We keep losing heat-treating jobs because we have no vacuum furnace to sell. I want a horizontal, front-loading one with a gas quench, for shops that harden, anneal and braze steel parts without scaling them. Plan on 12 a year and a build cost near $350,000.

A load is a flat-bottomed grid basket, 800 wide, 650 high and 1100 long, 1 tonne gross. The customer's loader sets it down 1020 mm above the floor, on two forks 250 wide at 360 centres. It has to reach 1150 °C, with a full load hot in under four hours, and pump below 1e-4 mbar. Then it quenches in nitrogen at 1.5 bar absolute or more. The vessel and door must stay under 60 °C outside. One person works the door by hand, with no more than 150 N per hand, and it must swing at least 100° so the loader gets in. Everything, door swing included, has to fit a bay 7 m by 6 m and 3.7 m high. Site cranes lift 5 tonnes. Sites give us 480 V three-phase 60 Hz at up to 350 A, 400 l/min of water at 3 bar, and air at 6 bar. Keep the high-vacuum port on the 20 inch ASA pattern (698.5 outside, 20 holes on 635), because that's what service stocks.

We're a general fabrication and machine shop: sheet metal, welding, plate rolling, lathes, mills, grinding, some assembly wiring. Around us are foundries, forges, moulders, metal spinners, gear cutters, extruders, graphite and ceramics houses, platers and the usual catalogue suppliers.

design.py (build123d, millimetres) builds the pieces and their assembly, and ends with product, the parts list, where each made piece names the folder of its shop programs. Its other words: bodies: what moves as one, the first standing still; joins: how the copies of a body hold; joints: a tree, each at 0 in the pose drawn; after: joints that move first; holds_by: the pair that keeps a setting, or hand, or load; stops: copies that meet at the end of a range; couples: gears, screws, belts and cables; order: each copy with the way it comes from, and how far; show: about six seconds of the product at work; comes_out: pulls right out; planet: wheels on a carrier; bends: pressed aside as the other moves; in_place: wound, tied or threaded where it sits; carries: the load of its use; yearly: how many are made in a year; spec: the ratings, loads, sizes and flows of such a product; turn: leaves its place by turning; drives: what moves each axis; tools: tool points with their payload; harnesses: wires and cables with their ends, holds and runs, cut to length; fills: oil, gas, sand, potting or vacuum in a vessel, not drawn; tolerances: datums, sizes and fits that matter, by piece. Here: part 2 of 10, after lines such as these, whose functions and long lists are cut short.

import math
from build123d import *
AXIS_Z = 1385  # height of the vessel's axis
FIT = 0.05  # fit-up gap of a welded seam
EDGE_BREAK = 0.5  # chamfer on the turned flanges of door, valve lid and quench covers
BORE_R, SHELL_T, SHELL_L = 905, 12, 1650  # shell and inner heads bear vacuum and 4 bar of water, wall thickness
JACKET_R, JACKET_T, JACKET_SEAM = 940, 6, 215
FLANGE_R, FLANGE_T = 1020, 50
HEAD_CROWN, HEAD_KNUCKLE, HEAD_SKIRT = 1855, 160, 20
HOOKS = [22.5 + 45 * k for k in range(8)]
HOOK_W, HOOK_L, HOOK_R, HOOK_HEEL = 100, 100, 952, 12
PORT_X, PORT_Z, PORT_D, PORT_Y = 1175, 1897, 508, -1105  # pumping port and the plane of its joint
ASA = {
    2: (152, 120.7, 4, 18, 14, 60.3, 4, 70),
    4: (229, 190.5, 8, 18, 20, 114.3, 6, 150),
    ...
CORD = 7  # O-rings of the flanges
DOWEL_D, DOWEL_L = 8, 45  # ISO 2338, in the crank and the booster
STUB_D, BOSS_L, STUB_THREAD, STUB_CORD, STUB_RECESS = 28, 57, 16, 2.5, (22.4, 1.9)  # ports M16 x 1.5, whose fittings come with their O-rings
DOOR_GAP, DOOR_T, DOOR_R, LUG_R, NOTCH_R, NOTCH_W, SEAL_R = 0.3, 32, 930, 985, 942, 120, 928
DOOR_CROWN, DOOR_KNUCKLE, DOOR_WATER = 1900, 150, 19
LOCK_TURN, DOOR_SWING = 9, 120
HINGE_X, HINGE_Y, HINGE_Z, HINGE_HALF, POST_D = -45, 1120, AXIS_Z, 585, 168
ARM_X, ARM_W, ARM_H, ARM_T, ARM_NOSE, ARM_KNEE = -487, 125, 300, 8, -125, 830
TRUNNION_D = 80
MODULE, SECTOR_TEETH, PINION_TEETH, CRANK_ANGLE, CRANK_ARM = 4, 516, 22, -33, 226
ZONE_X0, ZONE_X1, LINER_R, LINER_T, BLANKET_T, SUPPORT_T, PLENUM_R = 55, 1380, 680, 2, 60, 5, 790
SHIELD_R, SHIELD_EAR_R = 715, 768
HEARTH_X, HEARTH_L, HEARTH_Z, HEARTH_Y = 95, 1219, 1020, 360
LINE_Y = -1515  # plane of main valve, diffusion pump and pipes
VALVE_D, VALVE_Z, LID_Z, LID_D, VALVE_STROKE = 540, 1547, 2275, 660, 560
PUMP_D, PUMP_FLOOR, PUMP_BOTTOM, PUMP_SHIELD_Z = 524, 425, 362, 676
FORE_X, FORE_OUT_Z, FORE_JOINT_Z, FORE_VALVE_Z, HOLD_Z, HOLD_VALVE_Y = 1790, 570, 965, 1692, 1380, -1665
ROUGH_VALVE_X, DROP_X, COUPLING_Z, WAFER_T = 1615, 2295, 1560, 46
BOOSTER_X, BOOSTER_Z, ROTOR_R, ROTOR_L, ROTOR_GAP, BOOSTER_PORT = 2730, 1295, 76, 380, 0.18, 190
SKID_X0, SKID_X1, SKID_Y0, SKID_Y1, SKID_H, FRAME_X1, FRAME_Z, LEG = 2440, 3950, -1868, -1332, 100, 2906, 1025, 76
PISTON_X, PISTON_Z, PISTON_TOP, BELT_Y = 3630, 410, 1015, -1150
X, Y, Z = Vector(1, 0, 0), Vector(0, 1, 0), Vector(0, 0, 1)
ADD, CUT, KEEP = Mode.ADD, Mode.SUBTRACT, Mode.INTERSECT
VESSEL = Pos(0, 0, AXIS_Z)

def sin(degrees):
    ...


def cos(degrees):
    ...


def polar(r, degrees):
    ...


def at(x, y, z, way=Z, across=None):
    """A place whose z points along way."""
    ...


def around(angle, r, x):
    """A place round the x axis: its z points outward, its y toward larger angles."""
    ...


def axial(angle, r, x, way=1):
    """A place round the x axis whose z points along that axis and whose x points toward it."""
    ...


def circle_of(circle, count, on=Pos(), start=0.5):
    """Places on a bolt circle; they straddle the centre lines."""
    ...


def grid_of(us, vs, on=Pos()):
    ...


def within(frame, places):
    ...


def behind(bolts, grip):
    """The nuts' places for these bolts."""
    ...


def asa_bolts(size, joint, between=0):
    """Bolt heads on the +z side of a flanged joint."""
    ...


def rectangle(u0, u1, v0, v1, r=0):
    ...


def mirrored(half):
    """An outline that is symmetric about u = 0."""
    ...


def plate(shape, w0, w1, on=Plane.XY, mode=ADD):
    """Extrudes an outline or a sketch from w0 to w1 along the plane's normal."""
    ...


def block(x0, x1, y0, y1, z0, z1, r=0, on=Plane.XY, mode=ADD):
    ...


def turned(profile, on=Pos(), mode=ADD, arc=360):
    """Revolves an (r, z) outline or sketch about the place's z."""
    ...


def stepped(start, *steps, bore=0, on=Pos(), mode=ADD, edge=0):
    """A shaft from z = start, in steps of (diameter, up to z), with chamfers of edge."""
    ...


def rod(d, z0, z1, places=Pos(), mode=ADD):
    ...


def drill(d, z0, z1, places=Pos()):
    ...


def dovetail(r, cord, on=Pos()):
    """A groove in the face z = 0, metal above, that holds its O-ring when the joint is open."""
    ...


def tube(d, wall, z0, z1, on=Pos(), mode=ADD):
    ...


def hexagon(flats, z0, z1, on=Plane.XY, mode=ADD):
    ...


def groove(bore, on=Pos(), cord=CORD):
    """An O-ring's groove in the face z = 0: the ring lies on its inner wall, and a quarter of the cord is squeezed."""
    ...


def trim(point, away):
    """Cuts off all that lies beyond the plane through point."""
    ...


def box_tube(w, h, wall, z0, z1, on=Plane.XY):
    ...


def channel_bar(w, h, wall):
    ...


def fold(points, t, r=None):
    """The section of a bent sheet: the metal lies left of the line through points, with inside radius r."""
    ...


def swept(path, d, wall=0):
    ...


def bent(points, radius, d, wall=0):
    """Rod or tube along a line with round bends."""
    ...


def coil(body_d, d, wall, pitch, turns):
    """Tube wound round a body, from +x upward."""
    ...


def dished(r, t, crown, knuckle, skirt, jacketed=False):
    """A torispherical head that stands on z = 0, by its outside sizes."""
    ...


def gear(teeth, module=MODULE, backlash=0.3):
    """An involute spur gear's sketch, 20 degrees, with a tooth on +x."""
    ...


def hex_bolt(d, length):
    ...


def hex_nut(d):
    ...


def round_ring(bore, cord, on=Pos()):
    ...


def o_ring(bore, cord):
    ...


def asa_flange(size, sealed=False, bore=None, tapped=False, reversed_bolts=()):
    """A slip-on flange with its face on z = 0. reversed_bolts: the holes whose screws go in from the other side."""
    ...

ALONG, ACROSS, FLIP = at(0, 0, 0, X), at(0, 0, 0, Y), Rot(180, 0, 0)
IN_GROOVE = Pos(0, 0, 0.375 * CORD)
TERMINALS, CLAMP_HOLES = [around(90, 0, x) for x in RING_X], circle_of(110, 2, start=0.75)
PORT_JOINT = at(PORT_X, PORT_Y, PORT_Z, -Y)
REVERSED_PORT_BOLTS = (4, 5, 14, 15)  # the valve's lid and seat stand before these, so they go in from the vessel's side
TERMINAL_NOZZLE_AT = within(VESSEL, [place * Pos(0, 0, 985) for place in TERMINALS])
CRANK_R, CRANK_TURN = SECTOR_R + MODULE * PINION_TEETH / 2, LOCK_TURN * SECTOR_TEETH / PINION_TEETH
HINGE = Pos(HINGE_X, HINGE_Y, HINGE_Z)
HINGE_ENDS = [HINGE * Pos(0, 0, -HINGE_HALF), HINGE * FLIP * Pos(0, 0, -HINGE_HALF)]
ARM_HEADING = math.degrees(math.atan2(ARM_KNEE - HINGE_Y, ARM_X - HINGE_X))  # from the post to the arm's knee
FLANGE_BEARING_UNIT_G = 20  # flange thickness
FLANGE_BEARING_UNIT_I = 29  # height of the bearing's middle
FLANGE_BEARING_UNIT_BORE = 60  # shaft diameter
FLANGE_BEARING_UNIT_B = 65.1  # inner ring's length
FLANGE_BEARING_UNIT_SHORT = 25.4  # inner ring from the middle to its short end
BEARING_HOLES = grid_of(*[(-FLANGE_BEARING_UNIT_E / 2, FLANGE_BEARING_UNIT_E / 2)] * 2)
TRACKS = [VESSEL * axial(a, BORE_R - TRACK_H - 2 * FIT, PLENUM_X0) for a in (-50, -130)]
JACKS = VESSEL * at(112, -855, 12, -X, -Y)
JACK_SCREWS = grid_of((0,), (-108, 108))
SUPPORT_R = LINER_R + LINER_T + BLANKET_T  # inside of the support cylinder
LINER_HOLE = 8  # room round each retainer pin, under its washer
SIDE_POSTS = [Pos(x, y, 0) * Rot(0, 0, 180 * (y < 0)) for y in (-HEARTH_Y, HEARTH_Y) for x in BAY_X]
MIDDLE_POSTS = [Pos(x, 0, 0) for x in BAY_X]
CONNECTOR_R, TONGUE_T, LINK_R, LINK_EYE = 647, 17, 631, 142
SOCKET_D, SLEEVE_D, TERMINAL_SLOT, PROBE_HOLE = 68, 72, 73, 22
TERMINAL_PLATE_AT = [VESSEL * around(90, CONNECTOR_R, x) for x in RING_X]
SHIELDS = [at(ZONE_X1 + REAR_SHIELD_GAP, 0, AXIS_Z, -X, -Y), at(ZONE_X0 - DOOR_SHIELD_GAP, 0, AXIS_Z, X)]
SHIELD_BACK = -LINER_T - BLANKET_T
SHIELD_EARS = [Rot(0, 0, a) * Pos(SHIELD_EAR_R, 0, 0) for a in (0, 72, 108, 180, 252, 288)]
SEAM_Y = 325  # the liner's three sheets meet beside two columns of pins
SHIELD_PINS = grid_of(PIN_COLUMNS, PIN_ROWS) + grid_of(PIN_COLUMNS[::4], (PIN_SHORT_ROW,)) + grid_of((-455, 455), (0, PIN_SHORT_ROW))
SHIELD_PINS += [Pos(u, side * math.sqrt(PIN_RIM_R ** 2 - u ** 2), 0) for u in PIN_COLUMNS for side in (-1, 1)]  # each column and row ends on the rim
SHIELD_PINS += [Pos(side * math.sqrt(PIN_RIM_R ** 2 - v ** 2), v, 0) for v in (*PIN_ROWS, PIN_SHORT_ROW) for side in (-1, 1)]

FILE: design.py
SHIELD_SPACER_AT = within(SHIELDS[0] * Pos(0, 0, SHIELD_BACK), SHIELD_EARS)


def make_shield_plate():
    with BuildPart() as piece:
        rod(2 * SHIELD_R + 8, -SUPPORT_T, 0)
        for ear in SHIELD_EARS:
            block(-60, 18, -25, 25, -SUPPORT_T, 0, 6, ear)
        drill(11, -SUPPORT_T, 0, SHIELD_EARS)
        drill(5, -SUPPORT_T, 0, SHIELD_PINS)
    return piece.part


SHIELD_PLATE_AT = [shield * Pos(0, 0, SHIELD_BACK) for shield in SHIELDS]


def make_shield_rim():
    with BuildPart() as piece:
        tube(2 * SHIELD_R, 2, 0, -SHIELD_BACK)
    return piece.part


SHIELD_RIM_AT = SHIELD_PLATE_AT


def make_shield_blanket():
    with BuildPart() as piece:
        rod(2 * SHIELD_R - 6, 0, BLANKET_T)
        drill(6, 0, BLANKET_T, SHIELD_PINS)
    return piece.part


SHIELD_BLANKET_AT = SHIELD_PLATE_AT


def make_shield_liner():
    with BuildPart() as piece:
        rod(2 * SHIELD_R - 6, -LINER_T, 0)
        for u in (-SEAM_Y, SEAM_Y):
            block(u - 1, u + 1, -SHIELD_R, SHIELD_R, -LINER_T / 2, 0, mode=CUT)  # the joints of its three sheets
        tube(2 * SHIELD_R - 6, 30, 0, 1.5)  # a strip guards its edge
        drill(LINER_HOLE, -LINER_T, 0, SHIELD_PINS)
    return piece.part


SHIELD_LINER_AT = SHIELDS


REAR_PIN_AT = within(SHIELDS[0], SHIELD_PINS)


def make_track_plate():
    with BuildPart() as piece:
        block(-42, 42, -16, 16, -6, 0, 4)
        drill(11, -6, 0, grid_of((-25, 25), (0,)))
    return piece.part


TRACK_PLATE_AT = TRACKS


TRACK_SCREW_AT = [track * Pos(-25, 0, -6) * FLIP for track in TRACKS]


RUNNER_SCREW_AT = [track * Pos(25, 0, -6) * FLIP for track in TRACKS]

RAIL_W, RAIL_H, SOCKET_FLOOR = 20, 60, -790  # the sockets' floors
RAIL_SEAT, SOCKET_FOOT_R = HEARTH_Z - 1 - RAIL_H - AXIS_Z, BORE_R - 1


def hearth_socket(y):
    """A cup that is welded through both skins of the plenum. Its foot clears the cold vessel by 1, and settles on it as the casing warms."""
    with BuildPart() as piece:
        rod(SOCKET_D, -120, 170)
        rod(2 * SOCKET_FOOT_R, -50, 50, at(0, -y, -SOCKET_FLOOR, X), KEEP)
        depth = math.sqrt(SUPPORT_R ** 2 - y ** 2)
        trim((0, 0, -depth - SOCKET_FLOOR), (0, -y, depth))
        drill(50.5, 0, 170)
    return piece.part


def make_hearth_post():
    with BuildPart() as piece:
        rod(50, 0, RAIL_SEAT - SOCKET_FLOOR + 40)
        block(-30, 30, -RAIL_W / 2 - 0.2, RAIL_W / 2 + 0.2, RAIL_SEAT - SOCKET_FLOOR, -SOCKET_FLOOR, mode=CUT)
    return piece.part


def make_middle_socket():
    return hearth_socket(0)


MIDDLE_SOCKET_AT = within(VESSEL * Pos(0, 0, SOCKET_FLOOR), MIDDLE_POSTS)


def make_side_socket():
    return hearth_socket(HEARTH_Y)


SIDE_SOCKET_AT = within(VESSEL * Pos(0, 0, SOCKET_FLOOR), SIDE_POSTS)
HEARTH_POST_AT = SIDE_SOCKET_AT[:5] + MIDDLE_SOCKET_AT + SIDE_SOCKET_AT[5:]


def make_hearth_rail():
    with BuildPart() as piece:
        block(0, HEARTH_L, -RAIL_W / 2, RAIL_W / 2, 0, RAIL_H)
    return piece.part


HEARTH_RAIL_AT = [VESSEL * Pos(HEARTH_X, y, RAIL_SEAT) for y in (-HEARTH_Y, 0, HEARTH_Y)]


def make_rail_cap():
    """It keeps steel baskets off the graphite."""
    with BuildPart() as piece:
        plate(fold([(-12, -10), (-12, 0), (12, 0), (12, -10)], 1, 2), 0, HEARTH_L, Plane.YZ)
    return piece.part


RAIL_CAP_AT = [place * Pos(0, 0, RAIL_H) for place in HEARTH_RAIL_AT]


def make_power_sleeve():
    """Its collar covers the slot in the plenum, and rides on the skin as this grows."""
    with BuildPart() as piece:
        stepped(0, (SLEEVE_D, PLENUM_R - CONNECTOR_R), (104, 152), bore=58)
    return piece.part


POWER_SLEEVE_AT = TERMINAL_PLATE_AT


def make_power_rod():
    """Its stud screws into the terminal plate, and the copper terminal into its head."""
    with BuildPart() as piece:
        stepped(-20, (24, 0), (56, 183), edge=1)
        tube(26, 2.5, -4, 0, mode=CUT)
        drill(24, 150, 183)
    return piece.part


POWER_ROD_AT = TERMINAL_PLATE_AT


def make_o_ring_66x4():
    return o_ring(66, 4)


BUSH_SEAL_AT = [place * Pos(0, 0, -1.5) for place in TERMINAL_NOZZLE_AT]


def make_terminal_bush():
    with BuildPart() as piece:
        stepped(-90, (59.6, 0), (92, 12), bore=38.3, edge=1)
        groove(66, Pos(0, 0, 12), 4)
    return piece.part


TERMINAL_BUSH_AT = TERMINAL_NOZZLE_AT


TERMINAL_SEAL_AT = [place * Pos(0, 0, 10.5) for place in TERMINAL_NOZZLE_AT]


WATER_FLOOR = -112


def make_power_terminal():
    with BuildPart() as piece:
        stepped(-197, (24, -167), (38, 0), (83, 12), (38, 100), edge=2)
        tube(26, 3, -173, -167, mode=CUT)
        drill(18.5, WATER_FLOOR, 100)  # water way
        drill(20, 82, 100)
    return piece.part


POWER_TERMINAL_AT = [place * Pos(0, 0, 12) for place in TERMINAL_NOZZLE_AT]


def make_terminal_clamp():
    with BuildPart() as piece:
        stepped(0, (130, 15), bore=39)
        drill(9, 0, 15, CLAMP_HOLES)
    return piece.part


TERMINAL_CLAMP_AT = [place * Pos(0, 0, 24) for place in TERMINAL_NOZZLE_AT]


def make_terminal_screw():
    return hex_bolt(8, 55)


TERMINAL_SCREW_AT = [screw for place in TERMINAL_CLAMP_AT for screw in within(place * Pos(0, 0, 15), CLAMP_HOLES)]


SOCKET_END, STRAND_HOLE = 76, 15
CABLE_EAR, CABLE_SOCKET = at(42, 0, 20, Y), at(-6, -SOCKET_END, 20, -Y)


def make_cable_clamp():
    """A slit collar: its screw draws it shut on the terminal, and the cable's strands are soldered into its four sockets."""
    with BuildPart() as piece:
        plate([(-28, -SOCKET_END, 4), (16, -SOCKET_END, 4), (16, -32, 8), (24, -24, 3), (24, -13, 8), (56, -13, 3), (56, 15, 3), (24, 15, 8), (24, 28, 4), (-28, 28, 20)], 0, 40)
        drill(38, 0, 40)
        block(0, 60, -3, -1, 0, 40, mode=CUT)
        drill(13, -13, -2, CABLE_EAR)
        drill(12, -2, 15, CABLE_EAR)
        drill(STRAND_HOLE, -42, 0, grid_of((-8.5, 8.5), (-8.5, 8.5), CABLE_SOCKET))
    return piece.part


CABLE_SIDES = (1, 1, -1, -1, 1, -1)
CABLE_CLAMP_AT = [Pos(place.position) * Pos(0, 0, 52) * Rot(0, 0, 90 + 90 * side) for place, side in zip(POWER_TERMINAL_AT, CABLE_SIDES)]
CABLE_SCREW_AT = [place * CABLE_EAR * Pos(0, 0, -13) * FLIP for place in CABLE_CLAMP_AT]


def make_water_head():
    """Water goes down the dip tube to the terminal's foot, and rises round it."""
    with BuildPart() as piece:
        hexagon(30, 0, 44)
        stepped(WATER_FLOOR - 88, (10, -14), (20, 0))
        for side, z in WATER_TAILS:
            rod(12, 0, 42, at(0, 0, z, X * side))
        drill(8, WATER_FLOOR - 88, 36)
        tube(16, 3, -14, 18, mode=CUT)
        for side, z in WATER_TAILS:
            drill(8, 6 * (side > 0), 42, at(0, 0, z, X * side))
    return piece.part


WATER_TAILS = ((-1, 30), (1, 12))
WATER_HEAD_AT = [place * Pos(0, 0, 100) for place in POWER_TERMINAL_AT]


def make_jack_panel():
    with BuildPart() as piece:
        block(-27, 27, -118, 118, 0, 4, 3)
        block(-20, 20, -98, 98, 4, 22)
        drill(5.5, 0, 4, JACK_SCREWS)
        drill(4.5, 10, 22, grid_of((-6, 6), range(-88, 89, 16)))
    return piece.part


JACK_SCREW_AT = within(JACKS * Pos(0, 0, 4), JACK_SCREWS)


# ---------------------------------------------------------------- door, crank and hinge

DOOR_BACK = -DOOR_GAP - DOOR_T
DOOR = at(DOOR_BACK, 0, AXIS_Z, -X, -Y)  # z out of the door, x toward the pumps, y up
SIGHT_PORT = Pos(0, 295, 0)
DOOR_STUBS = [Pos(0, 0, HEAD_SKIRT) * Rot(0, 0, a) * Pos(DOOR_R - DOOR_KNUCKLE, 0, 0) * Rot(0, 35, 0) * Pos(0, 0, DOOR_KNUCKLE) for a in (90, -72)]
DOOR_RELIEF = Pos(250, -670, 0)
HUB = at(ARM_X, 0, AXIS_Z, -X, -Y)
HUB_HALF = 72
CRANK = VESSEL * axial(CRANK_ANGLE, CRANK_R, 0)


# Halves of the seal's groove and of its section, as (across, deep)
SEAL_FOOT = [(9, 6), (10.5, 14)]
SEAL_GROOVE, SEAL_LIP = [(9, -1), *SEAL_FOOT], [(0.3, 5), (6, -2.5), (7.2, -1.7), (3, 6)]


def about_seal(half):
    return [(SEAL_R + u, z) for u, z in mirrored(half)]


def make_door_flange():
    """Its eight lugs lie under the hooks; turned back, its notches pass them."""
    with BuildPart() as piece:
        stepped(-DOOR_T, (2 * LUG_R, 0), bore=2 * (DOOR_R - DOOR_WATER - SHELL_T), edge=EDGE_BREAK)
        turned(about_seal(SEAL_GROOVE), Pos(0, 0, -DOOR_T), CUT)
        for a in HOOKS:
            block(NOTCH_R, FLANGE_R, -NOTCH_W / 2, NOTCH_W / 2, -DOOR_T, 0, 6, Rot(0, 0, a + LOCK_TURN), CUT)
    return piece.part


def make_door_inner_head():
    with BuildPart() as piece:
        dished(DOOR_R - DOOR_WATER, SHELL_T, DOOR_CROWN - DOOR_WATER, DOOR_KNUCKLE - DOOR_WATER, HEAD_SKIRT, jacketed=True)
        drill(TRUNNION_D + 2 * FIT, 0, 400)
        drill(44.5 + 2 * FIT, 0, 400, SIGHT_PORT)
    return piece.part


def make_door_outer_head():
    with BuildPart() as piece:
        dished(DOOR_R, JACKET_T, DOOR_CROWN, DOOR_KNUCKLE, HEAD_SKIRT)
        drill(TRUNNION_D + 2 * FIT, 0, 400)
        drill(44.5 + 2 * FIT, 0, 400, SIGHT_PORT)
        drill(28 + 2 * FIT, -12, 12, DOOR_STUBS)
        drill(28 + 2 * FIT, 0, 400, DOOR_RELIEF)
    return piece.part


def make_trunnion():
    with BuildPart() as piece:
        stepped(-139, (TRUNNION_D, -101), (120, -HUB_HALF - 6.5), (TRUNNION_D - 0.1, HUB_HALF + 6.5), edge=1.5)
        drill(12, HUB_HALF - 25, HUB_HALF + 7, circle_of(46, 3))
    return piece.part


def make_sight_port():
    """A KF40 flange."""
    with BuildPart() as piece:
        turned([(19, -95), (22.25, -95), (22.25, -4.4), (27.5, -3), (27.5, 0), (20.6, 0), (20.6, -2.5), (19, -2.5)])
    return piece.part


DOOR_BOSS_AT = [DOOR * foot * Pos(0, 0, BOSS_L - 7) for foot in (*DOOR_STUBS, DOOR_RELIEF * Pos(0, 0, 212))]


def make_sling_lug():
    with BuildPart() as piece:
        plate([(-44, 0), (44, 0), (44, 135, 43), (-44, 135, 43)], -10, 10, Plane.XZ)
        drill(46, -10, 10, at(0, 0, 92, Y))
    return piece.part


DOOR_LUG_AT = [VESSEL * around(90, DOOR_R + FIT, -80)]


def make_unlock_stop():
    with BuildPart() as piece:
        block(-16, 0, 0, 45, 0, 30)
    return piece.part


CRANK_EYE = Pos(-CRANK_R * cos(CRANK_ANGLE - HOOKS[-1]) + FLANGE_R, CRANK_R * sin(CRANK_ANGLE - HOOKS[-1]), 0)


def make_crank_bracket():
    """Its edge meets a hook, and the door switch, when the door is locked."""
    with BuildPart() as piece:
        plate([(72, -HOOK_W / 2), (-52, -HOOK_W / 2), (-85, -225, 30), (-10, -250), (104, -250)], -20, 0)
        drill(40 + FIT, -20, 0, CRANK_EYE)
    return piece.part


def make_crank_sleeve():
    with BuildPart() as piece:
        stepped(-92, (50, -20), (40, 0), bore=30, edge=0.5)
    return piece.part


def make_crank_bush():
    with BuildPart() as piece:
        stepped(0, (30.04, 25), bore=25, edge=0.5)
    return piece.part


CRANK_BUSH_AT = [CRANK * Pos(0, 0, DOOR_BACK + z) for z in (-92, -25)]


def make_shield_lug():
    """A post whose foot is mitred to the door's crown."""
    crown = DOOR_CROWN - DOOR_WATER - SHELL_T - 2 * FIT
    rise = math.sqrt(crown ** 2 - SHIELD_EAR_R ** 2)
    centre_x = DOOR_BACK - HEAD_SKIRT + math.sqrt((DOOR_CROWN - DOOR_KNUCKLE) ** 2 - (DOOR_R - DOOR_KNUCKLE) ** 2)
    length = SHIELD_LUG_AT[0].position.X - centre_x + rise
    with BuildPart() as piece:
        rod(25, -length - 20, 0)
        trim((0, 0, -length), (SHIELD_EAR_R, 0, -rise))
        drill(10, -25, 0)
    return piece.part


SHIELD_LUG_AT = within(SHIELDS[1] * Pos(0, 0, SHIELD_BACK - SUPPORT_T), SHIELD_EARS)


DOOR_PIN_AT = within(SHIELDS[1], SHIELD_PINS)


DOOR_SHIELD_SCREW_AT = within(SHIELD_PLATE_AT[1], SHIELD_EARS)


def make_door_seal():
    """Two greased lips touch with 0.3 N a mm, so the door turns lightly; vacuum presses the outer one on, and quench gas the inner."""
    with BuildPart() as piece:
        turned(about_seal(SEAL_LIP + SEAL_FOOT))
    return piece.part


def make_crank_shaft():
    with BuildPart() as piece:
        stepped(-150, (24.95, 42), edge=1)
        drill(DOWEL_D, -20, 20, [at(0, 0, z, X) for z in (-137, -10)])
    return piece.part


def make_lock_pinion():
    with BuildPart() as piece:
        plate(gear(PINION_TEETH), 12, 42)
        rod(48, DOOR_BACK + 0.3, 12)
        drill(25, -40, 42)
        drill(DOWEL_D, -30, 30, at(0, 0, -10, X))
    return piece.part


def make_crank_hub():
    with BuildPart() as piece:
        stepped(-174, (46, DOOR_BACK - 92.3), edge=1)
        drill(25, -151, -120)
        drill(DOWEL_D, -30, 30, at(0, 0, -137, X))
        block(-30, 30, -7.2, 7.2, -174, -157, on=Rot(0, 0, 90 + CRANK_ANGLE), mode=CUT)
    return piece.part


def make_dowel_pin():
    with BuildPart() as piece:
        rod(DOWEL_D, 0, DOWEL_L)
    return piece.part


CRANK_PIN_AT = [CRANK * at(-DOWEL_L / 2, 0, z, X) for z in (-137, -10)]

CRANK_BAR = CRANK * Pos(0, 0, -164) * Rot(0, 0, 90 + CRANK_ANGLE)
CRANK_LEAN, CRANK_FLAT = 33, 42
CRANK_TIP = (CRANK_FLAT - CRANK_ARM) * sin(CRANK_LEAN) / cos(CRANK_LEAN)
CRANK_LINE = [(-CRANK_ARM, 0, CRANK_TIP), (-CRANK_FLAT, 0, 0), (CRANK_FLAT, 0, 0), (CRANK_ARM, 0, CRANK_TIP)]
KNOBS = [Pos(side * CRANK_ARM, 0, CRANK_TIP) * Rot(0, side * (90 + CRANK_LEAN), 0) for side in (-1, 1)]


def make_crank_bar():
    with BuildPart() as piece:
        bent(CRANK_LINE, 28, 14)
    return piece.part


def make_crank_knob():
    with BuildPart() as piece:
        Sphere(24)
        trim((0, 0, -20), -Z)
        drill(14, -20, 1)
    return piece.part


CRANK_KNOB_AT = within(CRANK_BAR, KNOBS)

POST_HALF = HINGE_HALF - 16 - (FLANGE_BEARING_UNIT_I - FLANGE_BEARING_UNIT_SHORT + FLANGE_BEARING_UNIT_B) - 25  # less shim, bearing unit and end plug
ARM_REACH = math.hypot(ARM_KNEE - HINGE_Y, ARM_X - HINGE_X)
ARM_LEG = Pos(HINGE_X, HINGE_Y, AXIS_Z) * Rot(0, 0, ARM_HEADING)
ARM_MITRE, ARM_ROOT = (-90 - ARM_HEADING) / 2, 64
ARM_NOSE_LINE = [(ARM_NOSE + 85, -ARM_H / 2), (ARM_NOSE, 85 - ARM_H / 2), (ARM_NOSE, ARM_H / 2 - 85), (ARM_NOSE + 85, ARM_H / 2)]


def make_hinge_post():
    with BuildPart() as piece:
        tube(POST_D, 11, -POST_HALF, POST_HALF)
    return piece.part


def make_hinge_pin():
    with BuildPart() as piece:
        stepped(-20, (POST_D - 23, 0), (POST_D, 25), (FLANGE_BEARING_UNIT_BORE, 90), edge=1.5)
    return piece.part


HINGE_PIN_AT = [HINGE * turn * Pos(0, 0, POST_HALF) for turn in (FLIP, Rot())]


def make_arm_leg():
    with BuildPart() as piece:
        box_tube(ARM_W, ARM_H, ARM_T, ARM_ROOT, ARM_REACH + ARM_W, Plane.YZ)
        trim((ARM_REACH, 0, 0), (*polar(1, ARM_MITRE), 0))
        drill(POST_D + 2 * FIT, -ARM_H, ARM_H)
    return piece.part


def make_arm_gusset():
    with BuildPart() as piece:
        plate([(0, 0), (420, 0), (420, 15), (70, 265), (0, 265)], -8, 8, Plane.XZ)
    return piece.part


ARM_GUSSET_AT = [ARM_LEG * turn * Pos(POST_D / 2 + FIT, 0, ARM_H / 2) for turn in (FLIP, Rot())]


def make_arm_beam():
    with BuildPart() as piece:
        box_tube(ARM_W, ARM_H, ARM_T, ARM_NOSE, ARM_KNEE + ARM_W, ACROSS)
        trim((0, ARM_KNEE, 0), (*polar(1, 90 - ARM_MITRE), 0))
        for side in (-1, 1):
            trim((0, ARM_NOSE + 86, side * ARM_H / 2), (0, -1, side))
        drill(130 + 2 * FIT, -ARM_W, ARM_W, ALONG)
    return piece.part


def make_arm_nose():
    with BuildPart() as piece:
        plate(fold(ARM_NOSE_LINE, 5), -ARM_W / 2, ARM_W / 2, Plane.YZ)
    return piece.part


def make_door_hub():
    with BuildPart() as piece:
        stepped(-HUB_HALF, (130, HUB_HALF), bore=95, edge=1)
    return piece.part


def make_hub_bush():
    with BuildPart() as piece:
        stepped(-50, (95.05, 0), (120, 6), bore=TRUNNION_D, edge=1)
    return piece.part


HUB_BUSH_AT = [HUB * turn * Pos(0, 0, HUB_HALF) for turn in (FLIP, Rot())]

HINGE_BEARING = "flanged bearing unit UCF212, shaft 60, bolts 143 apart"


HINGE_BEARING_AT = [end * Pos(0, 0, 16) for end in HINGE_ENDS]


def make_trunnion_cap():
    with BuildPart() as piece:
        stepped(0, (115, 10), edge=1)
        drill(13.5, 0, 10, circle_of(46, 3))
    return piece.part


TRUNNION_SCREW_AT = circle_of(46, 3, HUB * Pos(0, 0, HUB_HALF + 16.5))


def make_bearing_shim():
    with BuildPart() as piece:
        block(-100, 100, -100, 100, 0, 16, 6)
        drill(16, 0, 16, BEARING_HOLES)
        drill(76, 0, 16)
    return piece.part


BEARING_SHIM_AT = HINGE_ENDS


HINGE_SCREW_AT = [place * Pos(0, 0, FLANGE_BEARING_UNIT_G) * hole for place in HINGE_BEARING_AT for hole in BEARING_HOLES]


BUFFER_L, BUFFER_STROKE, BUFFER_R, BUFFER_Z = 40, 16, 120, 230  # the buffer meets the arm's lower gusset
SWING_STOP = HINGE_ENDS[0] * Rot(0, 0, ARM_HEADING - DOOR_SWING) * Pos(BUFFER_R, -8, 0)
BUFFER_SEAT = at(0, BUFFER_STROKE - BUFFER_L, BUFFER_Z, Y)

def make_swing_stop():
    """The buffer sits in a step; the gusset reaches the steel under it only at the end of the buffer's stroke."""
    seat = BUFFER_STROKE - BUFFER_L
    with BuildPart() as piece:
        plate([(-80, 0), (0, 0), (0, BUFFER_Z - 32), (seat, BUFFER_Z - 32, 4), (seat, BUFFER_Z + 25), (-80, BUFFER_Z + 25)], -20, 20, Plane.YZ)
        drill(10, -26, 0, BUFFER_SEAT)
    return piece.part


def make_swing_buffer():
    """It takes the door's 33 J, at 0.5 m/s, in 12 mm and with 6.5 kN."""
    with BuildPart() as piece:
        turned([(0, -20), (5, -20), (5, 0), (25, 0), (25, 4), (22, BUFFER_L, 6), (0, BUFFER_L)])
    return piece.part


# ---------------------------------------------------------------- main valve and diffusion pump

STACK = Pos(PORT_X, LINE_Y, 0)
SEAT_JOINT, LID = STACK * Pos(0, 0, VALVE_Z), STACK * Pos(0, 0, LID_Z)
SEAT_Z, LID_T, LID_RING_T, COIL_D, COIL_T = VALVE_Z + ASA[20][4], 28, 32, 12.7, 1.2
DISC_D, DISC_T, DISC_BOSS, DISC_H, DISC_SEAL = 515, 20, 70, 50, 486
LID_BOLTS, LID_EYES, CYLINDER_SCREWS = circle_of(610, 12), circle_of(610, 2, Rot(0, 0, 30)), circle_of(176, 4)


def branch(d, wall, end, main):
    """A pipe along z that is set on a pipe of diameter main, which lies along x."""
    with BuildPart() as piece:
        tube(d, wall, 0, end)
        drill(main + 2 * FIT, -d, d, ALONG * Rot(0, 0, -90))
    return piece.part


PORT_SEAL_AT = [PORT_JOINT * FLIP * IN_GROOVE]


def make_valve_seat():
    return asa_flange(20, bore=470)


def make_valve_body():
    with BuildPart() as piece:
        tube(VALVE_D, 8, SEAT_Z - PORT_Z, LID_Z - LID_RING_T - PORT_Z, Rot(0, 0, -25))
        drill(PORT_D - 16, 0, VALVE_D, ACROSS)
        drill(ASA[6][5] - 2 * ASA[6][6], 0, VALVE_D, ALONG)
    return piece.part


def make_valve_neck():
    return branch(PORT_D, 8, PORT_Y - LINE_Y - 8, VALVE_D)


def make_neck_flange():
    return asa_flange(20, reversed_bolts=REVERSED_PORT_BOLTS)


def make_roughing_stub():
    return branch(*ASA[6][5:7], ROUGH_VALVE_X - PORT_X - WAFER_T / 2 - 6, VALVE_D)


def make_lid_ring():
    with BuildPart() as piece:
        stepped(-LID_RING_T, (LID_D, 0), bore=VALVE_D - 16, edge=EDGE_BREAK)
        groove(ASA[20][7])
        drill(18, -LID_RING_T, 0, LID_BOLTS)
    return piece.part


VALVE_TUBE, VALVE_TUBE_TAIL, VALVE_TUBE_PITCH, VALVE_TUBE_ENDS = STACK * Pos(0, 0, 1652), 26, 100, (301, 179)


def valve_tube_path():
    r, bend, straight, pitch, ends = (VALVE_D + COIL_D) / 2, 28, VALVE_TUBE_TAIL, VALVE_TUBE_PITCH, VALVE_TUBE_ENDS
    with BuildLine() as path:
        for k in range(6):
            a, b, z = ends[k % 2], ends[1 - k % 2], k * pitch
            run = ThreePointArc((*polar(r, a), z), (*polar(r, (a + b) / 2), z), (*polar(r, b), z))
            Line(run @ 0 - (run % 0) * straight, run @ 0)
            tail = Line(run @ 1, run @ 1 + (run % 1) * straight)
            if k < 5:
                up = TangentArc(tail @ 1, tail @ 1 + (run % 1 + Z) * bend, tangent=run % 1)
                rise = Line(up @ 1, up @ 1 + Z * (pitch - 2 * bend))
                TangentArc(rise @ 1, tail @ 1 + Z * pitch, tangent=Z)
    return path.wire()


def make_valve_cooling_tube():
    with BuildPart() as piece:
        swept(valve_tube_path(), COIL_D, COIL_T)
    return piece.part


def make_disc_seal():
    return o_ring(DISC_SEAL, CORD)


def make_valve_disc():
    with BuildPart() as piece:
        stepped(0, (DISC_D, DISC_T), (DISC_BOSS, DISC_H))
        dovetail((DISC_SEAL + CORD) / 2, CORD)
        drill(20, DISC_H - 32, DISC_H)
    return piece.part


def make_valve_lid():
    with BuildPart() as piece:
        stepped(0, (LID_D, LID_T), bore=25.4, edge=EDGE_BREAK)
        drill(31.6, LID_T - 4.6, LID_T)
        drill(18, 0, LID_T, LID_BOLTS)
        drill(12, 11, LID_T, CYLINDER_SCREWS)
        drill(16, 0, LID_T, LID_EYES)
    return piece.part


LID_SEAL_AT = [LID * FLIP * IN_GROOVE]
LID_BOLT_AT = within(LID * Pos(0, 0, LID_T), LID_BOLTS)


LID_NUT_AT = behind(LID_BOLT_AT, LID_T + LID_RING_T)


def make_rod_seal():
    return o_ring(25, 4)


CYLINDER = "air cylinder, bore 80, stroke 560, stainless barrel, with two reed switches"


def make_valve_cylinder():
    with BuildPart() as piece:
        block(-78, 78, -78, 78, 0, 16, 8)
        block(-48, 48, -48, 48, 12, 97, 8)
        stepped(97, (90, VALVE_STROKE + 140), (98, VALVE_STROKE + 185))
        stepped(0, (25.1, 100), (80, 135 + VALVE_STROKE), mode=CUT)
        drill(13.5, 0, 16, CYLINDER_SCREWS)
    return piece.part


def make_valve_rod():
    with BuildPart() as piece:
        shoulder = SEAT_Z + DISC_H - LID_Z - LID_T
        stepped(shoulder - 30, (20, shoulder), (25, 105), (79.9, 135))
    return piece.part


CYLINDER_SCREW_AT = within(LID * Pos(0, 0, LID_T + 16), CYLINDER_SCREWS)


LID_EYE_AT = [LID * Pos(0, 0, LID_T) * eye for eye in LID_EYES]


def make_port_bolt():
    return hex_bolt(24, 60)


PORT_BOLT_AT = [behind([bolt], 2 * ASA[20][4])[0] if k in REVERSED_PORT_BOLTS else bolt for k, bolt in enumerate(asa_bolts(20, PORT_JOINT))]

BOILER = STACK * Pos(0, 0, PUMP_FLOOR)
HEATER_LEAD, HEATER_HEAD_D = Pos(0, 170, 0), 80
HEATER_GLAND = HEATER_LEAD * at(0, 36, -217, Y)
OIL_LEVEL = 34  # over the floor; the foreline's sill lies 81 over it
FORE_OUT, OIL_PORT = at(0, 0, FORE_OUT_Z - PUMP_FLOOR, X), Rot(0, 0, -30) * at(0, 0, OIL_LEVEL, X)
JET_DECKS = (350, 590, 870, 910, 945)  # heights of the jet stack's decks and of the cold cap over the boiler's floor
JET_ROD = (38, 33, 28, 24)  # diameters of its rod under each deck
SHIELD_D = 550


def make_pump_body():
    with BuildPart() as piece:
        tube(PUMP_D, 4, 0, VALVE_Z - PUMP_FLOOR - 6, Rot(0, 0, 70))
        drill(ASA[5][5] + 2 * FIT, 0, PUMP_D, FORE_OUT)
        drill(60 + 2 * FIT, 0, PUMP_D, OIL_PORT)
    return piece.part


# Coils: body, tube, wall, pitch, turns. The pump's is wound in lengths, which are soldered end to end
PUMP_COIL, THROAT_COIL, FORELINE_COIL = (PUMP_D, COIL_D, COIL_T, 28.5, 3), (PUMP_D, COIL_D, COIL_T, 56, 3), (ASA[5][5], 9.5, 1, 24, 4)
COIL_START = STACK * Pos(0, 0, PUMP_SHIELD_Z + 7) * Rot(0, 0, 52)
PUMP_COIL_AT = [COIL_START * Pos(0, 0, k * math.prod(PUMP_COIL[3:])) for k in range(3)]
THROAT_COIL_AT = [COIL_START * Pos(0, 0, 3 * math.prod(PUMP_COIL[3:]) + k * math.prod(THROAT_COIL[3:])) * Rot(0, 0, 0.03) for k in range(3)]


def make_throat_coil():
    with BuildPart() as piece:
        coil(*THROAT_COIL)
    return piece.part


def make_pump_coil():
    with BuildPart() as piece:
        coil(*PUMP_COIL)
    return piece.part


def make_pump_flange():
    return asa_flange(20, sealed=True, bore=PUMP_D + 2 * FIT)


QUICK_COOL_WAY = rectangle(PUMP_D / 2 - 10, PUMP_D / 2 + 1, -15, -5)  # water round the floor's rim chills the oil before a service
QUICK_COOL_PORTS = [Rot(0, 0, a) * at(SHIELD_D / 2, 0, -10, X) for a in (207, 272)]


def make_quick_cool_band():
    """It closes the water way in the boiler's floor, and takes the two unions."""
    with BuildPart() as piece:
        tube(PUMP_D + 21, 10.5 - FIT, -20, 0)
        drill(12, -20, 0, QUICK_COOL_PORTS)
    return piece.part


def make_boiler_floor():
    with BuildPart() as piece:
        stepped(-20, (PUMP_D, 0), bore=30 + 2 * FIT)
        turned(QUICK_COOL_WAY, mode=CUT)
    return piece.part


ELBOW_LINE, ELBOW_R = [(245, 0, 0), (FORE_X - PORT_X, 0, 0), (FORE_X - PORT_X, 0, FORE_JOINT_Z - FORE_OUT_Z - ASA[4][4])], 228


def make_foreline_elbow():
    with BuildPart() as piece:
        bent(ELBOW_LINE, ELBOW_R, *ASA[5][5:7])
    return piece.part


def make_foreline_coil():
    with BuildPart() as piece:
        coil(*FORELINE_COIL)
    return piece.part


FORELINE_COIL_AT = [Pos(FORE_X, LINE_Y, 805), STACK * at(380, 0, FORE_OUT_Z, -X)]


OIL_FACE, FILLER_Z = BOILER * OIL_PORT * Pos(0, 0, 375), -55


def make_oil_port():
    """The level glass's neck, with the filler above and the drain below."""
    with BuildPart() as piece:
        stepped(-122, (60, -18), (150, 0), bore=48, edge=1)
        groove(66, cord=4)
        drill(20, -40, 40, at(0, 0, FILLER_Z, Y))
        drill(10, -18, 0, circle_of(122, 4))
    return piece.part


def make_oil_nipple():
    with BuildPart() as piece:
        stepped(20, (30, 58), (40, 80), edge=2)
        drill(20, 20, 74)
        drill(60 + FIT, -30, 30, ALONG)
    return piece.part


OIL_NIPPLE_AT = [OIL_FACE * at(0, 0, FILLER_Z, Y * side, Z) for side in (-1, 1)]
OIL_SEAL_AT = [OIL_FACE * Pos(0, 0, -1.5)]


def make_oil_glass():
    with BuildPart() as piece:
        stepped(0, (150, 8), (90, 16))
        drill(60, 10, 16)
        drill(11, 0, 8, circle_of(122, 4))
    return piece.part


OIL_GLASS_SCREW_AT = circle_of(122, 4, OIL_FACE * Pos(0, 0, 8))


def make_jet_rod():
    """Its foot is welded through the boiler's floor, and takes the heater's bolt."""
    with BuildPart() as piece:
        stepped(-20, (30, 0), *zip(JET_ROD, JET_DECKS), (12, JET_DECKS[3] + 18))
        drill(16, -20, 30)
    return piece.part


# The cones from the bottom up: the hole for the rod, then the inside as (r, height)
JET_CONES = [
    (JET_ROD[1], [(168, 350), (168, 260), (222, 170), (222, 8)]),
    (JET_ROD[2], [(108, 590), (108, 460), (198, 320)]),
    (JET_ROD[3], [(50, 870), (50, 700), (138, 560)]),
    (12, [(32, 910), (80, 840)]),
    (12, [(70, 945), (105, 835)]),
]


def jet(deck, vents=0):
    """A spun cone of the jet stack; its top sits on a shoulder of the rod, and its skirt turns the vapour downward."""
    hole, wall = JET_CONES[deck]
    with BuildPart() as piece:
        turned(fold([(hole / 2 + 0.1, 0), *[(r, z - JET_DECKS[deck]) for r, z in wall]], 2, 4))
        if vents:
            drill(vents, -1, 3, circle_of(1.2 * wall[0][0], 6))
    return piece.part


def make_boiler_chimney():
    with BuildPart() as piece:
        add(jet(0, 80))
        drill(20, 200, 240, Pos(0, 0, -JET_DECKS[0]) * FORE_OUT)  # the ejector blows into the foreline
    return piece.part


def make_lower_jet():
    return jet(1, 50)


def make_middle_jet():
    return jet(2, 22)


def make_top_jet():
    return jet(3)


def make_cold_cap():
    return jet(4)


JET_NUT_AT = [BOILER * Pos(0, 0, JET_DECKS[3] + 2)]


CAP_BAR, CAP_BAR_T, CAP_SCREW_R = BOILER * Pos(0, 0, JET_DECKS[4] + 2), 15, 240


def make_cold_cap_bar():
    """The cap hangs from it, clear of the hot jets, and gives its heat to the water-cooled wall."""
    with BuildPart() as piece:
        block(-254, 254, -20, 20, 0, CAP_BAR_T)
        drill(13.5, 0, CAP_BAR_T, circle_of(2 * CAP_SCREW_R, 2, start=0))
    return piece.part


def make_cold_cap_lug():
    with BuildPart() as piece:
        block(-13, 20, -30, 30, -20, 0)
        rod(PUMP_D - 8 - 2 * FIT, -20, 0, Pos(-CAP_SCREW_R, 0, 0), KEEP)
        drill(12, -20, 0)
    return piece.part


COLD_CAP_LUG_AT = circle_of(2 * CAP_SCREW_R, 2, CAP_BAR, 0)
CAP_BAR_SCREW_AT = [lug * Pos(0, 0, CAP_BAR_T) for lug in COLD_CAP_LUG_AT]


def make_boiler_heater():
    """The elements' mineral-insulated cold ends pass a baffle in the pan, to a ceramic block in a head that hangs in the room's air."""
    with BuildPart() as piece:
        stepped(PUMP_BOTTOM + 2 - PUMP_FLOOR, (60, -48), (440, -20), bore=18)
        stepped(-236, (40, -200), (HEATER_HEAD_D, -145), (30, -65), (HEATER_HEAD_D, -60), (30, -48), on=HEATER_LEAD)
        hexagon(27, -26, 0, HEATER_GLAND)
    return piece.part


def make_boiler_shield():
    with BuildPart() as piece:
        tube(SHIELD_D, 1.5, PUMP_BOTTOM + 2 - PUMP_FLOOR, PUMP_SHIELD_Z - PUMP_FLOOR, Rot(0, 0, 70))
        for port, half in ((FORE_OUT, 78), (OIL_PORT, 42)):
            block(-half, half, -half, 400, 200, 300, half - 1, port, CUT)
        drill(14, -5, 5, QUICK_COOL_PORTS)
    return piece.part


def make_boiler_pan():
    with BuildPart() as piece:
        stepped(0, (SHIELD_D, 2), bore=18)
        drill(HEATER_HEAD_D + 2, 0, 2, HEATER_LEAD)
    return piece.part


HEATER_BOLT_AT = [STACK * Pos(0, 0, PUMP_BOTTOM) * FLIP]


HANDLE_LINE = [(-36, 0, 0), (-36, 0, 45), (36, 0, 45), (36, 0, 0)]


def make_shield_handle():
    with BuildPart() as piece:
        bent(HANDLE_LINE, 25, 10)
    return piece.part


SHIELD_HANDLE_AT = [STACK * Rot(0, 0, a) * at(SHIELD_D / 2, 0, 430, X, Z) for a in (140, 250)]


def make_quick_cool_union():
    with BuildPart() as piece:
        stepped(-12, (12, 0), (30, 4), (16, 42))
        hexagon(22, 14, 28)
        drill(7, -12, 42)
    return piece.part


QUICK_COOL_UNION_AT = within(BOILER, QUICK_COOL_PORTS)


PUMP_SEAL_AT = [SEAT_JOINT * FLIP * IN_GROOVE]


PUMP_BOLTS = asa_bolts(20, SEAT_JOINT)  # the four under the valve's neck go in from below


def make_pump_flange_bolt():
    return hex_bolt(24, 90)


PUMP_FLANGE_BOLT_AT = PUMP_BOLTS[:3] + behind(PUMP_BOLTS[3:7], 2 * ASA[20][4]) + PUMP_BOLTS[7:]


def make_pump_flange_nut():
    return hex_nut(24)


PUMP_FLANGE_NUT_AT = behind(PUMP_FLANGE_BOLT_AT, 2 * ASA[20][4])


# ---------------------------------------------------------------- pump skid, booster and piston pump

BOOSTER = Pos(BOOSTER_X, LINE_Y, BOOSTER_Z)
CASE_HALF, HEADPLATE_T, COVER_T, JOURNAL = ROTOR_L / 2 + 0.2, 105, 12, 40
PULLEY_SEAT = 38  # shaft end of IEC frame 132, 38 k6 x 80; both pumps have the same
HUB_BORE, PULLEY_BORE = JOURNAL - 0.05, PULLEY_SEAT - 0.05  # gears and pulleys are keyed and shrunk on
ROTOR_FLOAT = 0.3  # more end gap at the drive end, toward which the warm rotors grow
BEARING_W, WAVE_H, SHIM_T = 23, 3, 3.5  # under the outer rings lie wave springs at the drive end and shims at the gear end
BEARING_FLOOR, PROUD = HEADPLATE_T - BEARING_W - WAVE_H, SHIM_T - WAVE_H
SEAL_D, SEAL_FLOOR, SHOULDER = 50, BEARING_FLOOR - 12, CASE_HALF + HEADPLATE_T - BEARING_W
GEAR_KEY, GEAR_END = CASE_HALF + HEADPLATE_T + PROUD + 22, CASE_HALF + HEADPLATE_T + 50
ROTORS = [BOOSTER * at(0, 0, -ROTOR_R, Y, Z), BOOSTER * at(0, 0, ROTOR_R, Y, X)]
HEADPLATES = [BOOSTER * at(0, side * CASE_HALF, 0, Y * side, X * -side) for side in (-1, 1)]  # their y is up
SHAFT_HOLES, RETAINER_SCREWS = grid_of((0,), (-ROTOR_R, ROTOR_R)), grid_of((-62, 62), (0,))
BOOSTER_PORTS, PORT_BORE = [at(side * BOOSTER_PORT, 0, 0, X * side) for side in (-1, 1)], 146
CASE_SCREWS = [Pos(0, math.copysign(ROTOR_R, sin(a)), 0) * Pos(*polar(146, a), 0) for a in (10, 63, 117, 170, 190, 243, 297, 350)]
CASE_DOWELS, DOWEL_DEEP, CASE_SEAL_R, CASE_CORD = grid_of((-146, 146), (0,)), 18, 128, 4
DOWEL_POSITION = 0.05  # the dowels set the rotors' tip gap, so their holes are reamed in one set-up with the bores
GEAR_LEVEL, DRIVE_LEVEL = -135, -102  # each end is filled until oil runs from its hole: the lower gear dips 15, the slinger 6, the lowest ball by half
GEAR_PLUGS, DRIVE_PLUG = [at(0, 222, 70, Y), Pos(0, GEAR_LEVEL, 156)], Pos(104, DRIVE_LEVEL, COVER_T)
DRIVE_COVER_T, OIL_ROOM_R, OIL_ROOM_DEEP, SLINGER_D = 20, 90, 8, 76
FLOAT_PADS, FLOAT_PAD_D, BEARING_FLOAT = grid_of((-50, 50), (-ROTOR_R, ROTOR_R)), 20, 0.6
OIL_SLOTS = [rectangle(-5, 5, y + 30, y + 85, 4) for y in (-ROTOR_R, ROTOR_R)]  # oil that runs down gets behind each bearing, to its seal
BOOSTER_FEET = grid_of((-92, 92), (-CASE_HALF - 52, CASE_HALF + 52), Pos(BOOSTER_X, LINE_Y, 0))
MOTOR_Y, MOTOR_H, GUARD_Y, SPACER_Y = BELT_Y - 55, 132, BELT_Y + 45, BELT_Y - 65
MOTORS = [at(2706, MOTOR_Y, 680, Y, -X), at(PISTON_X, MOTOR_Y, 1215, Y, -X)]
MOTOR_FEET = [at(x, -MOTOR_H, z, Y) for x in (-108, 108) for z in (-89, -267)]
MOTOR_LIFT, MOTOR_DOWN, MOTOR_UP = 36, 25, 30  # each motor stands between nuts on four studs, which slacken and tension its belt
STUD_L, STUD_SUNK = 150, 58
GUARD_POSTS = [at(x, SPACER_Y, FRAME_Z - 10, Y) for x in (2695, 2755)] + [at(PISTON_X, SPACER_Y, z, Y) for z in (760, 960)]
PISTON, HOLDING = Pos(PISTON_X, LINE_Y, SKID_H + 10), Pos(2700, -1625, SKID_H + 10)
PISTON_FOOT, PISTON_FEET, HOLDING_FEET = 21, grid_of((-425, 295), (-250, 100)), grid_of((-110, 110), (-100, 100))
DISCHARGE_X, DISCHARGE_Z, HOSE_Y, HOSE_Z = 3110, 500, -1680, 495
LEG_X, LEG_Y = (SKID_X0 + LEG / 2, FRAME_X1 - LEG / 2), (SKID_Y0 + LEG / 2, SKID_Y1 - LEG / 2)
SKID = Pos(SKID_X0, SKID_Y0, 0)
ON_SKID = SKID.inverse()  # from the machine's frame into the skid's
STARTER = at(LEG_X[0], SKID_Y0, 800, -Y)


def make_skid_side():
    with BuildPart() as piece:
        plate(channel_bar(50, SKID_H, 8), 0, SKID_X1 - SKID_X0)
    return piece.part


SKID_SIDE_AT = [at(SKID_X0, SKID_Y0, 0, X, Y), at(SKID_X1, SKID_Y1, 0, -X, -Y)]


def make_skid_cross_member():
    with BuildPart() as piece:
        plate(channel_bar(50, SKID_H, 8), 0, SKID_Y1 - SKID_Y0 - 100)
    return piece.part


SKID_CROSS_MEMBER_AT = [at(x, SKID_Y1 - 50, 0, -Y, X) for x in (SKID_X0, FRAME_X1 - 50, SKID_X1 - 50)]


def make_frame_leg():
    with BuildPart() as piece:
        box_tube(LEG, LEG, 6, 0, FRAME_Z - SKID_H - 20)
        drill(6, 0, LEG, [at(0, 0, 700 + dz, -Y) for dz in (-138, 138)])
    return piece.part


FRAME_LEG_AT = grid_of(LEG_X, LEG_Y, Pos(0, 0, SKID_H))


def make_skid_deck():
    with BuildPart() as piece:
        y0, y1 = SKID_Y0 + LEG + 4, SKID_Y1 - LEG - 4
        plate([(SKID_X0 + 10, y0), (3150, y0), (3150, SKID_Y0), (SKID_X1, SKID_Y0), (SKID_X1, SKID_Y1), (3150, SKID_Y1), (3150, y1), (SKID_X0 + 10, y1)], 0, 10, ON_SKID)
        drill(12, -200, 200, within(ON_SKID * PISTON, PISTON_FEET) + within(ON_SKID * HOLDING, HOLDING_FEET))
    return piece.part


HOLDING_BOX_Z = 210  # top of the motor's terminal box


def make_holding_pump():
    with BuildPart() as piece:
        block(-130, 130, -115, 115, 0, 15, 8)
        plate(rectangle(-80, 80, 15, 205, 14), -215, 50, Plane.YZ)
        for z in range(45, 190, 20):
            block(-205, 0, -85, 85, z, z + 8)
        stepped(50, (110, 80), (150, 250), (162, 320), on=at(0, 0, 110, X))
        block(-220, -215, -30, 30, 45, 175)
        block(-220, -217, -16, 16, 60, 160, mode=CUT)  # sight glass
        block(8, 50, -85, 85, 35, 190)  # coupling housing
        for side in (at(0, -85, 0, -Y), at(0, 85, 220, Y)):
            rod(12, -5, 3, grid_of((-35,), (39, 179), side))
            for z in range(50, 171, 20):
                block(14, 22, z - 5, z + 5, -8, 0, on=side, mode=CUT)
        for a in range(135, 406, 15):
            block(70, 81, -1.5, 1.5, 90, 250, on=at(0, 0, 110, X) * Rot(0, 0, a))
        block(110, 190, -38, 38, 170, HOLDING_BOX_Z, 8)
        rod(30, 200, 340, Pos(-170, 55, 0))
        stepped(335, (104, 425), (112, 440), (16, 455), on=Pos(-170, 55, 0))
        rod(62, 150, HOSE_Z - SKID_H + 22, Pos(10, HOSE_Y + 1625, 0))
        rod(ASA[2][5], -90, 10, at(0, HOSE_Y + 1625, HOSE_Z - SKID_H - 10, X))
        drill(13.5, 0, 15, HOLDING_FEET)
    return piece.part


HOLDING_PUMP_SCREW_AT = within(HOLDING * Pos(0, 0, 15), HOLDING_FEET)


def make_motor_shelf():
    with BuildPart() as piece:
        x0, x1 = SKID_X0 + LEG, FRAME_X1 - LEG
        plate([(x0, SKID_Y0 + 15), (x1, SKID_Y0 + 15), (x1, MOTOR_Y - 50), (x0, MOTOR_Y - 50), (x0, SKID_Y1 - 60), (x0 + 74, SKID_Y1 - 60), (x0 + 74, HOSE_Y + 55), (x0 + 235, HOSE_Y + 55, 20), (x0 + 235, SKID_Y0 + 60, 20), (x0, SKID_Y0 + 60)], -10, 0, ON_SKID)
        feet = within(Pos(0, 0, MOTOR_H - MOTORS[0].position.Z) * ON_SKID * MOTORS[0], MOTOR_FEET)
        rod(30, -10, 0, feet)
        drill(12, -10, 0, feet)
    return piece.part


def make_frame_top():
    with BuildPart() as piece:
        plate([(SKID_X0, SKID_Y0), (FRAME_X1, SKID_Y0), (FRAME_X1, SPACER_Y), (2600, SPACER_Y), (2600, SKID_Y1), (SKID_X0, SKID_Y1)], -20, 0, ON_SKID)
        drill(12, -20, 0, within(ON_SKID, BOOSTER_FEET))
        drill(10, -22, 0, within(ON_SKID * Pos(0, 0, -FRAME_Z), GUARD_POSTS[:2]))
    return piece.part


def make_frame_brace():
    with BuildPart() as piece:
        block(-6, 0, 10, SKID_Y1 - SKID_Y0 - 10, 0, 35)
    return piece.part


def make_frame_rail():
    with BuildPart() as piece:
        box_tube(50, 50, 4, 0, SKID_Y1 - SKID_Y0 - 2 * LEG)
    return piece.part


FRAME_RAIL_AT = [at(x, SKID_Y0 + LEG, 840, Y) for x in LEG_X]


def make_frame_strut():
    with BuildPart() as piece:
        box_tube(50, LEG, 4, 0, FRAME_Z - 885)
    return piece.part


FRAME_STRUT_AT = [Pos(x, (SKID_Y0 + SKID_Y1) / 2, 865) for x in LEG_X]

PISTON_PUMP = "oil-sealed rotary piston pump 510 m3/h, 490 rpm, water-cooled"
FLYWHEEL = at(PISTON_X, BELT_Y, PISTON_Z, Y, -X)


KEYWAYS = {10: (5, 3.2), 16: (6, 4.3)}  # DIN 6885 by width: depth in the shaft and in the hub


def keyway(z0, z1, d=PULLEY_SEAT, width=10):
    block(d / 2 - KEYWAYS[width][0], d / 2 + KEYWAYS[width][1], -width / 2, width / 2, z0, z1, mode=CUT)


def make_piston_pump():
    with BuildPart() as piece:
        own, top = PISTON.inverse(), PISTON_TOP - SKID_H - 10
        block(-450, 318, -330, 170, 0, PISTON_FOOT, 15)
        block(-395, 265, -340, 215, 15, 540, 30)
        block(-400, 280, -420, 225, 540, top, 20)
        block(-150, 150, 0, 260, top - 20, MOTORS[1].position.Z - MOTOR_H - MOTOR_LIFT - SKID_H - 10)
        stepped(330, (400, 375), (160, 410), on=at(0, 0, PISTON_Z - SKID_H - 10, -Y))
        stepped(top, (150, top + 70), (110, top + 110), (60, top + 150), on=Pos(-250, -330, 0))
        for bolt in circle_of(350, 8, at(0, 0, PISTON_Z - SKID_H - 10, -Y)):
            hexagon(24, 375, 385, bolt)  # the end cover's screws
        block(-260, 160, 220, 480, 265, 280, 25, Plane.YZ)  # the valve cover
        for bolt in grid_of((-230, -110, 10, 130), (250, 450), Plane.YZ.location):
            hexagon(18, 280, 288, bolt)
        glass = at(280, -100, 720, X)
        hexagon(70, 0, 14, glass)  # the oil glass
        drill(50, 8, 14, glass)
        round_ring(44, 18, at(-350, -140, top + 34, X))
        rod(40, -80, 0, within(own, GUARD_POSTS[2:]))
        inlet = own * Pos(DISCHARGE_X, LINE_Y, DISCHARGE_Z)
        stepped(-170, (140, -24), (ASA[4][0], 0), on=inlet)
        block(0, 140, -70, 70, -170, -40, on=inlet)
        drill(100, -150, 0, inlet)
        groove(ASA[4][7], inlet)
        drill(16, -24, 0, circle_of(ASA[4][1], 8, inlet))
        drill(PULLEY_SEAT + 0.1, -400, 0, own * FLYWHEEL)
        drill(10, -22, 0, within(own, GUARD_POSTS[2:]))
        drill(12, -MOTOR_LIFT - STUD_SUNK - 4, -MOTOR_LIFT, within(own * MOTORS[1], MOTOR_FEET))
        drill(13.5, 0, PISTON_FOOT, PISTON_FEET)
    return piece.part


def make_piston_pump_shaft():
    with BuildPart() as piece:
        rod(PULLEY_SEAT + 0.02, -400, 22)
        keyway(-18, 18)
    return piece.part


def stadium(r):
    """The outline round both rotors."""
    with BuildSketch() as sketch:
        SlotCenterToCenter(2 * ROTOR_R, 2 * r, rotation=90)
    return sketch.sketch


def key_seat(z):
    return rectangle(-5, 5, z - 22, z + 22, 4)
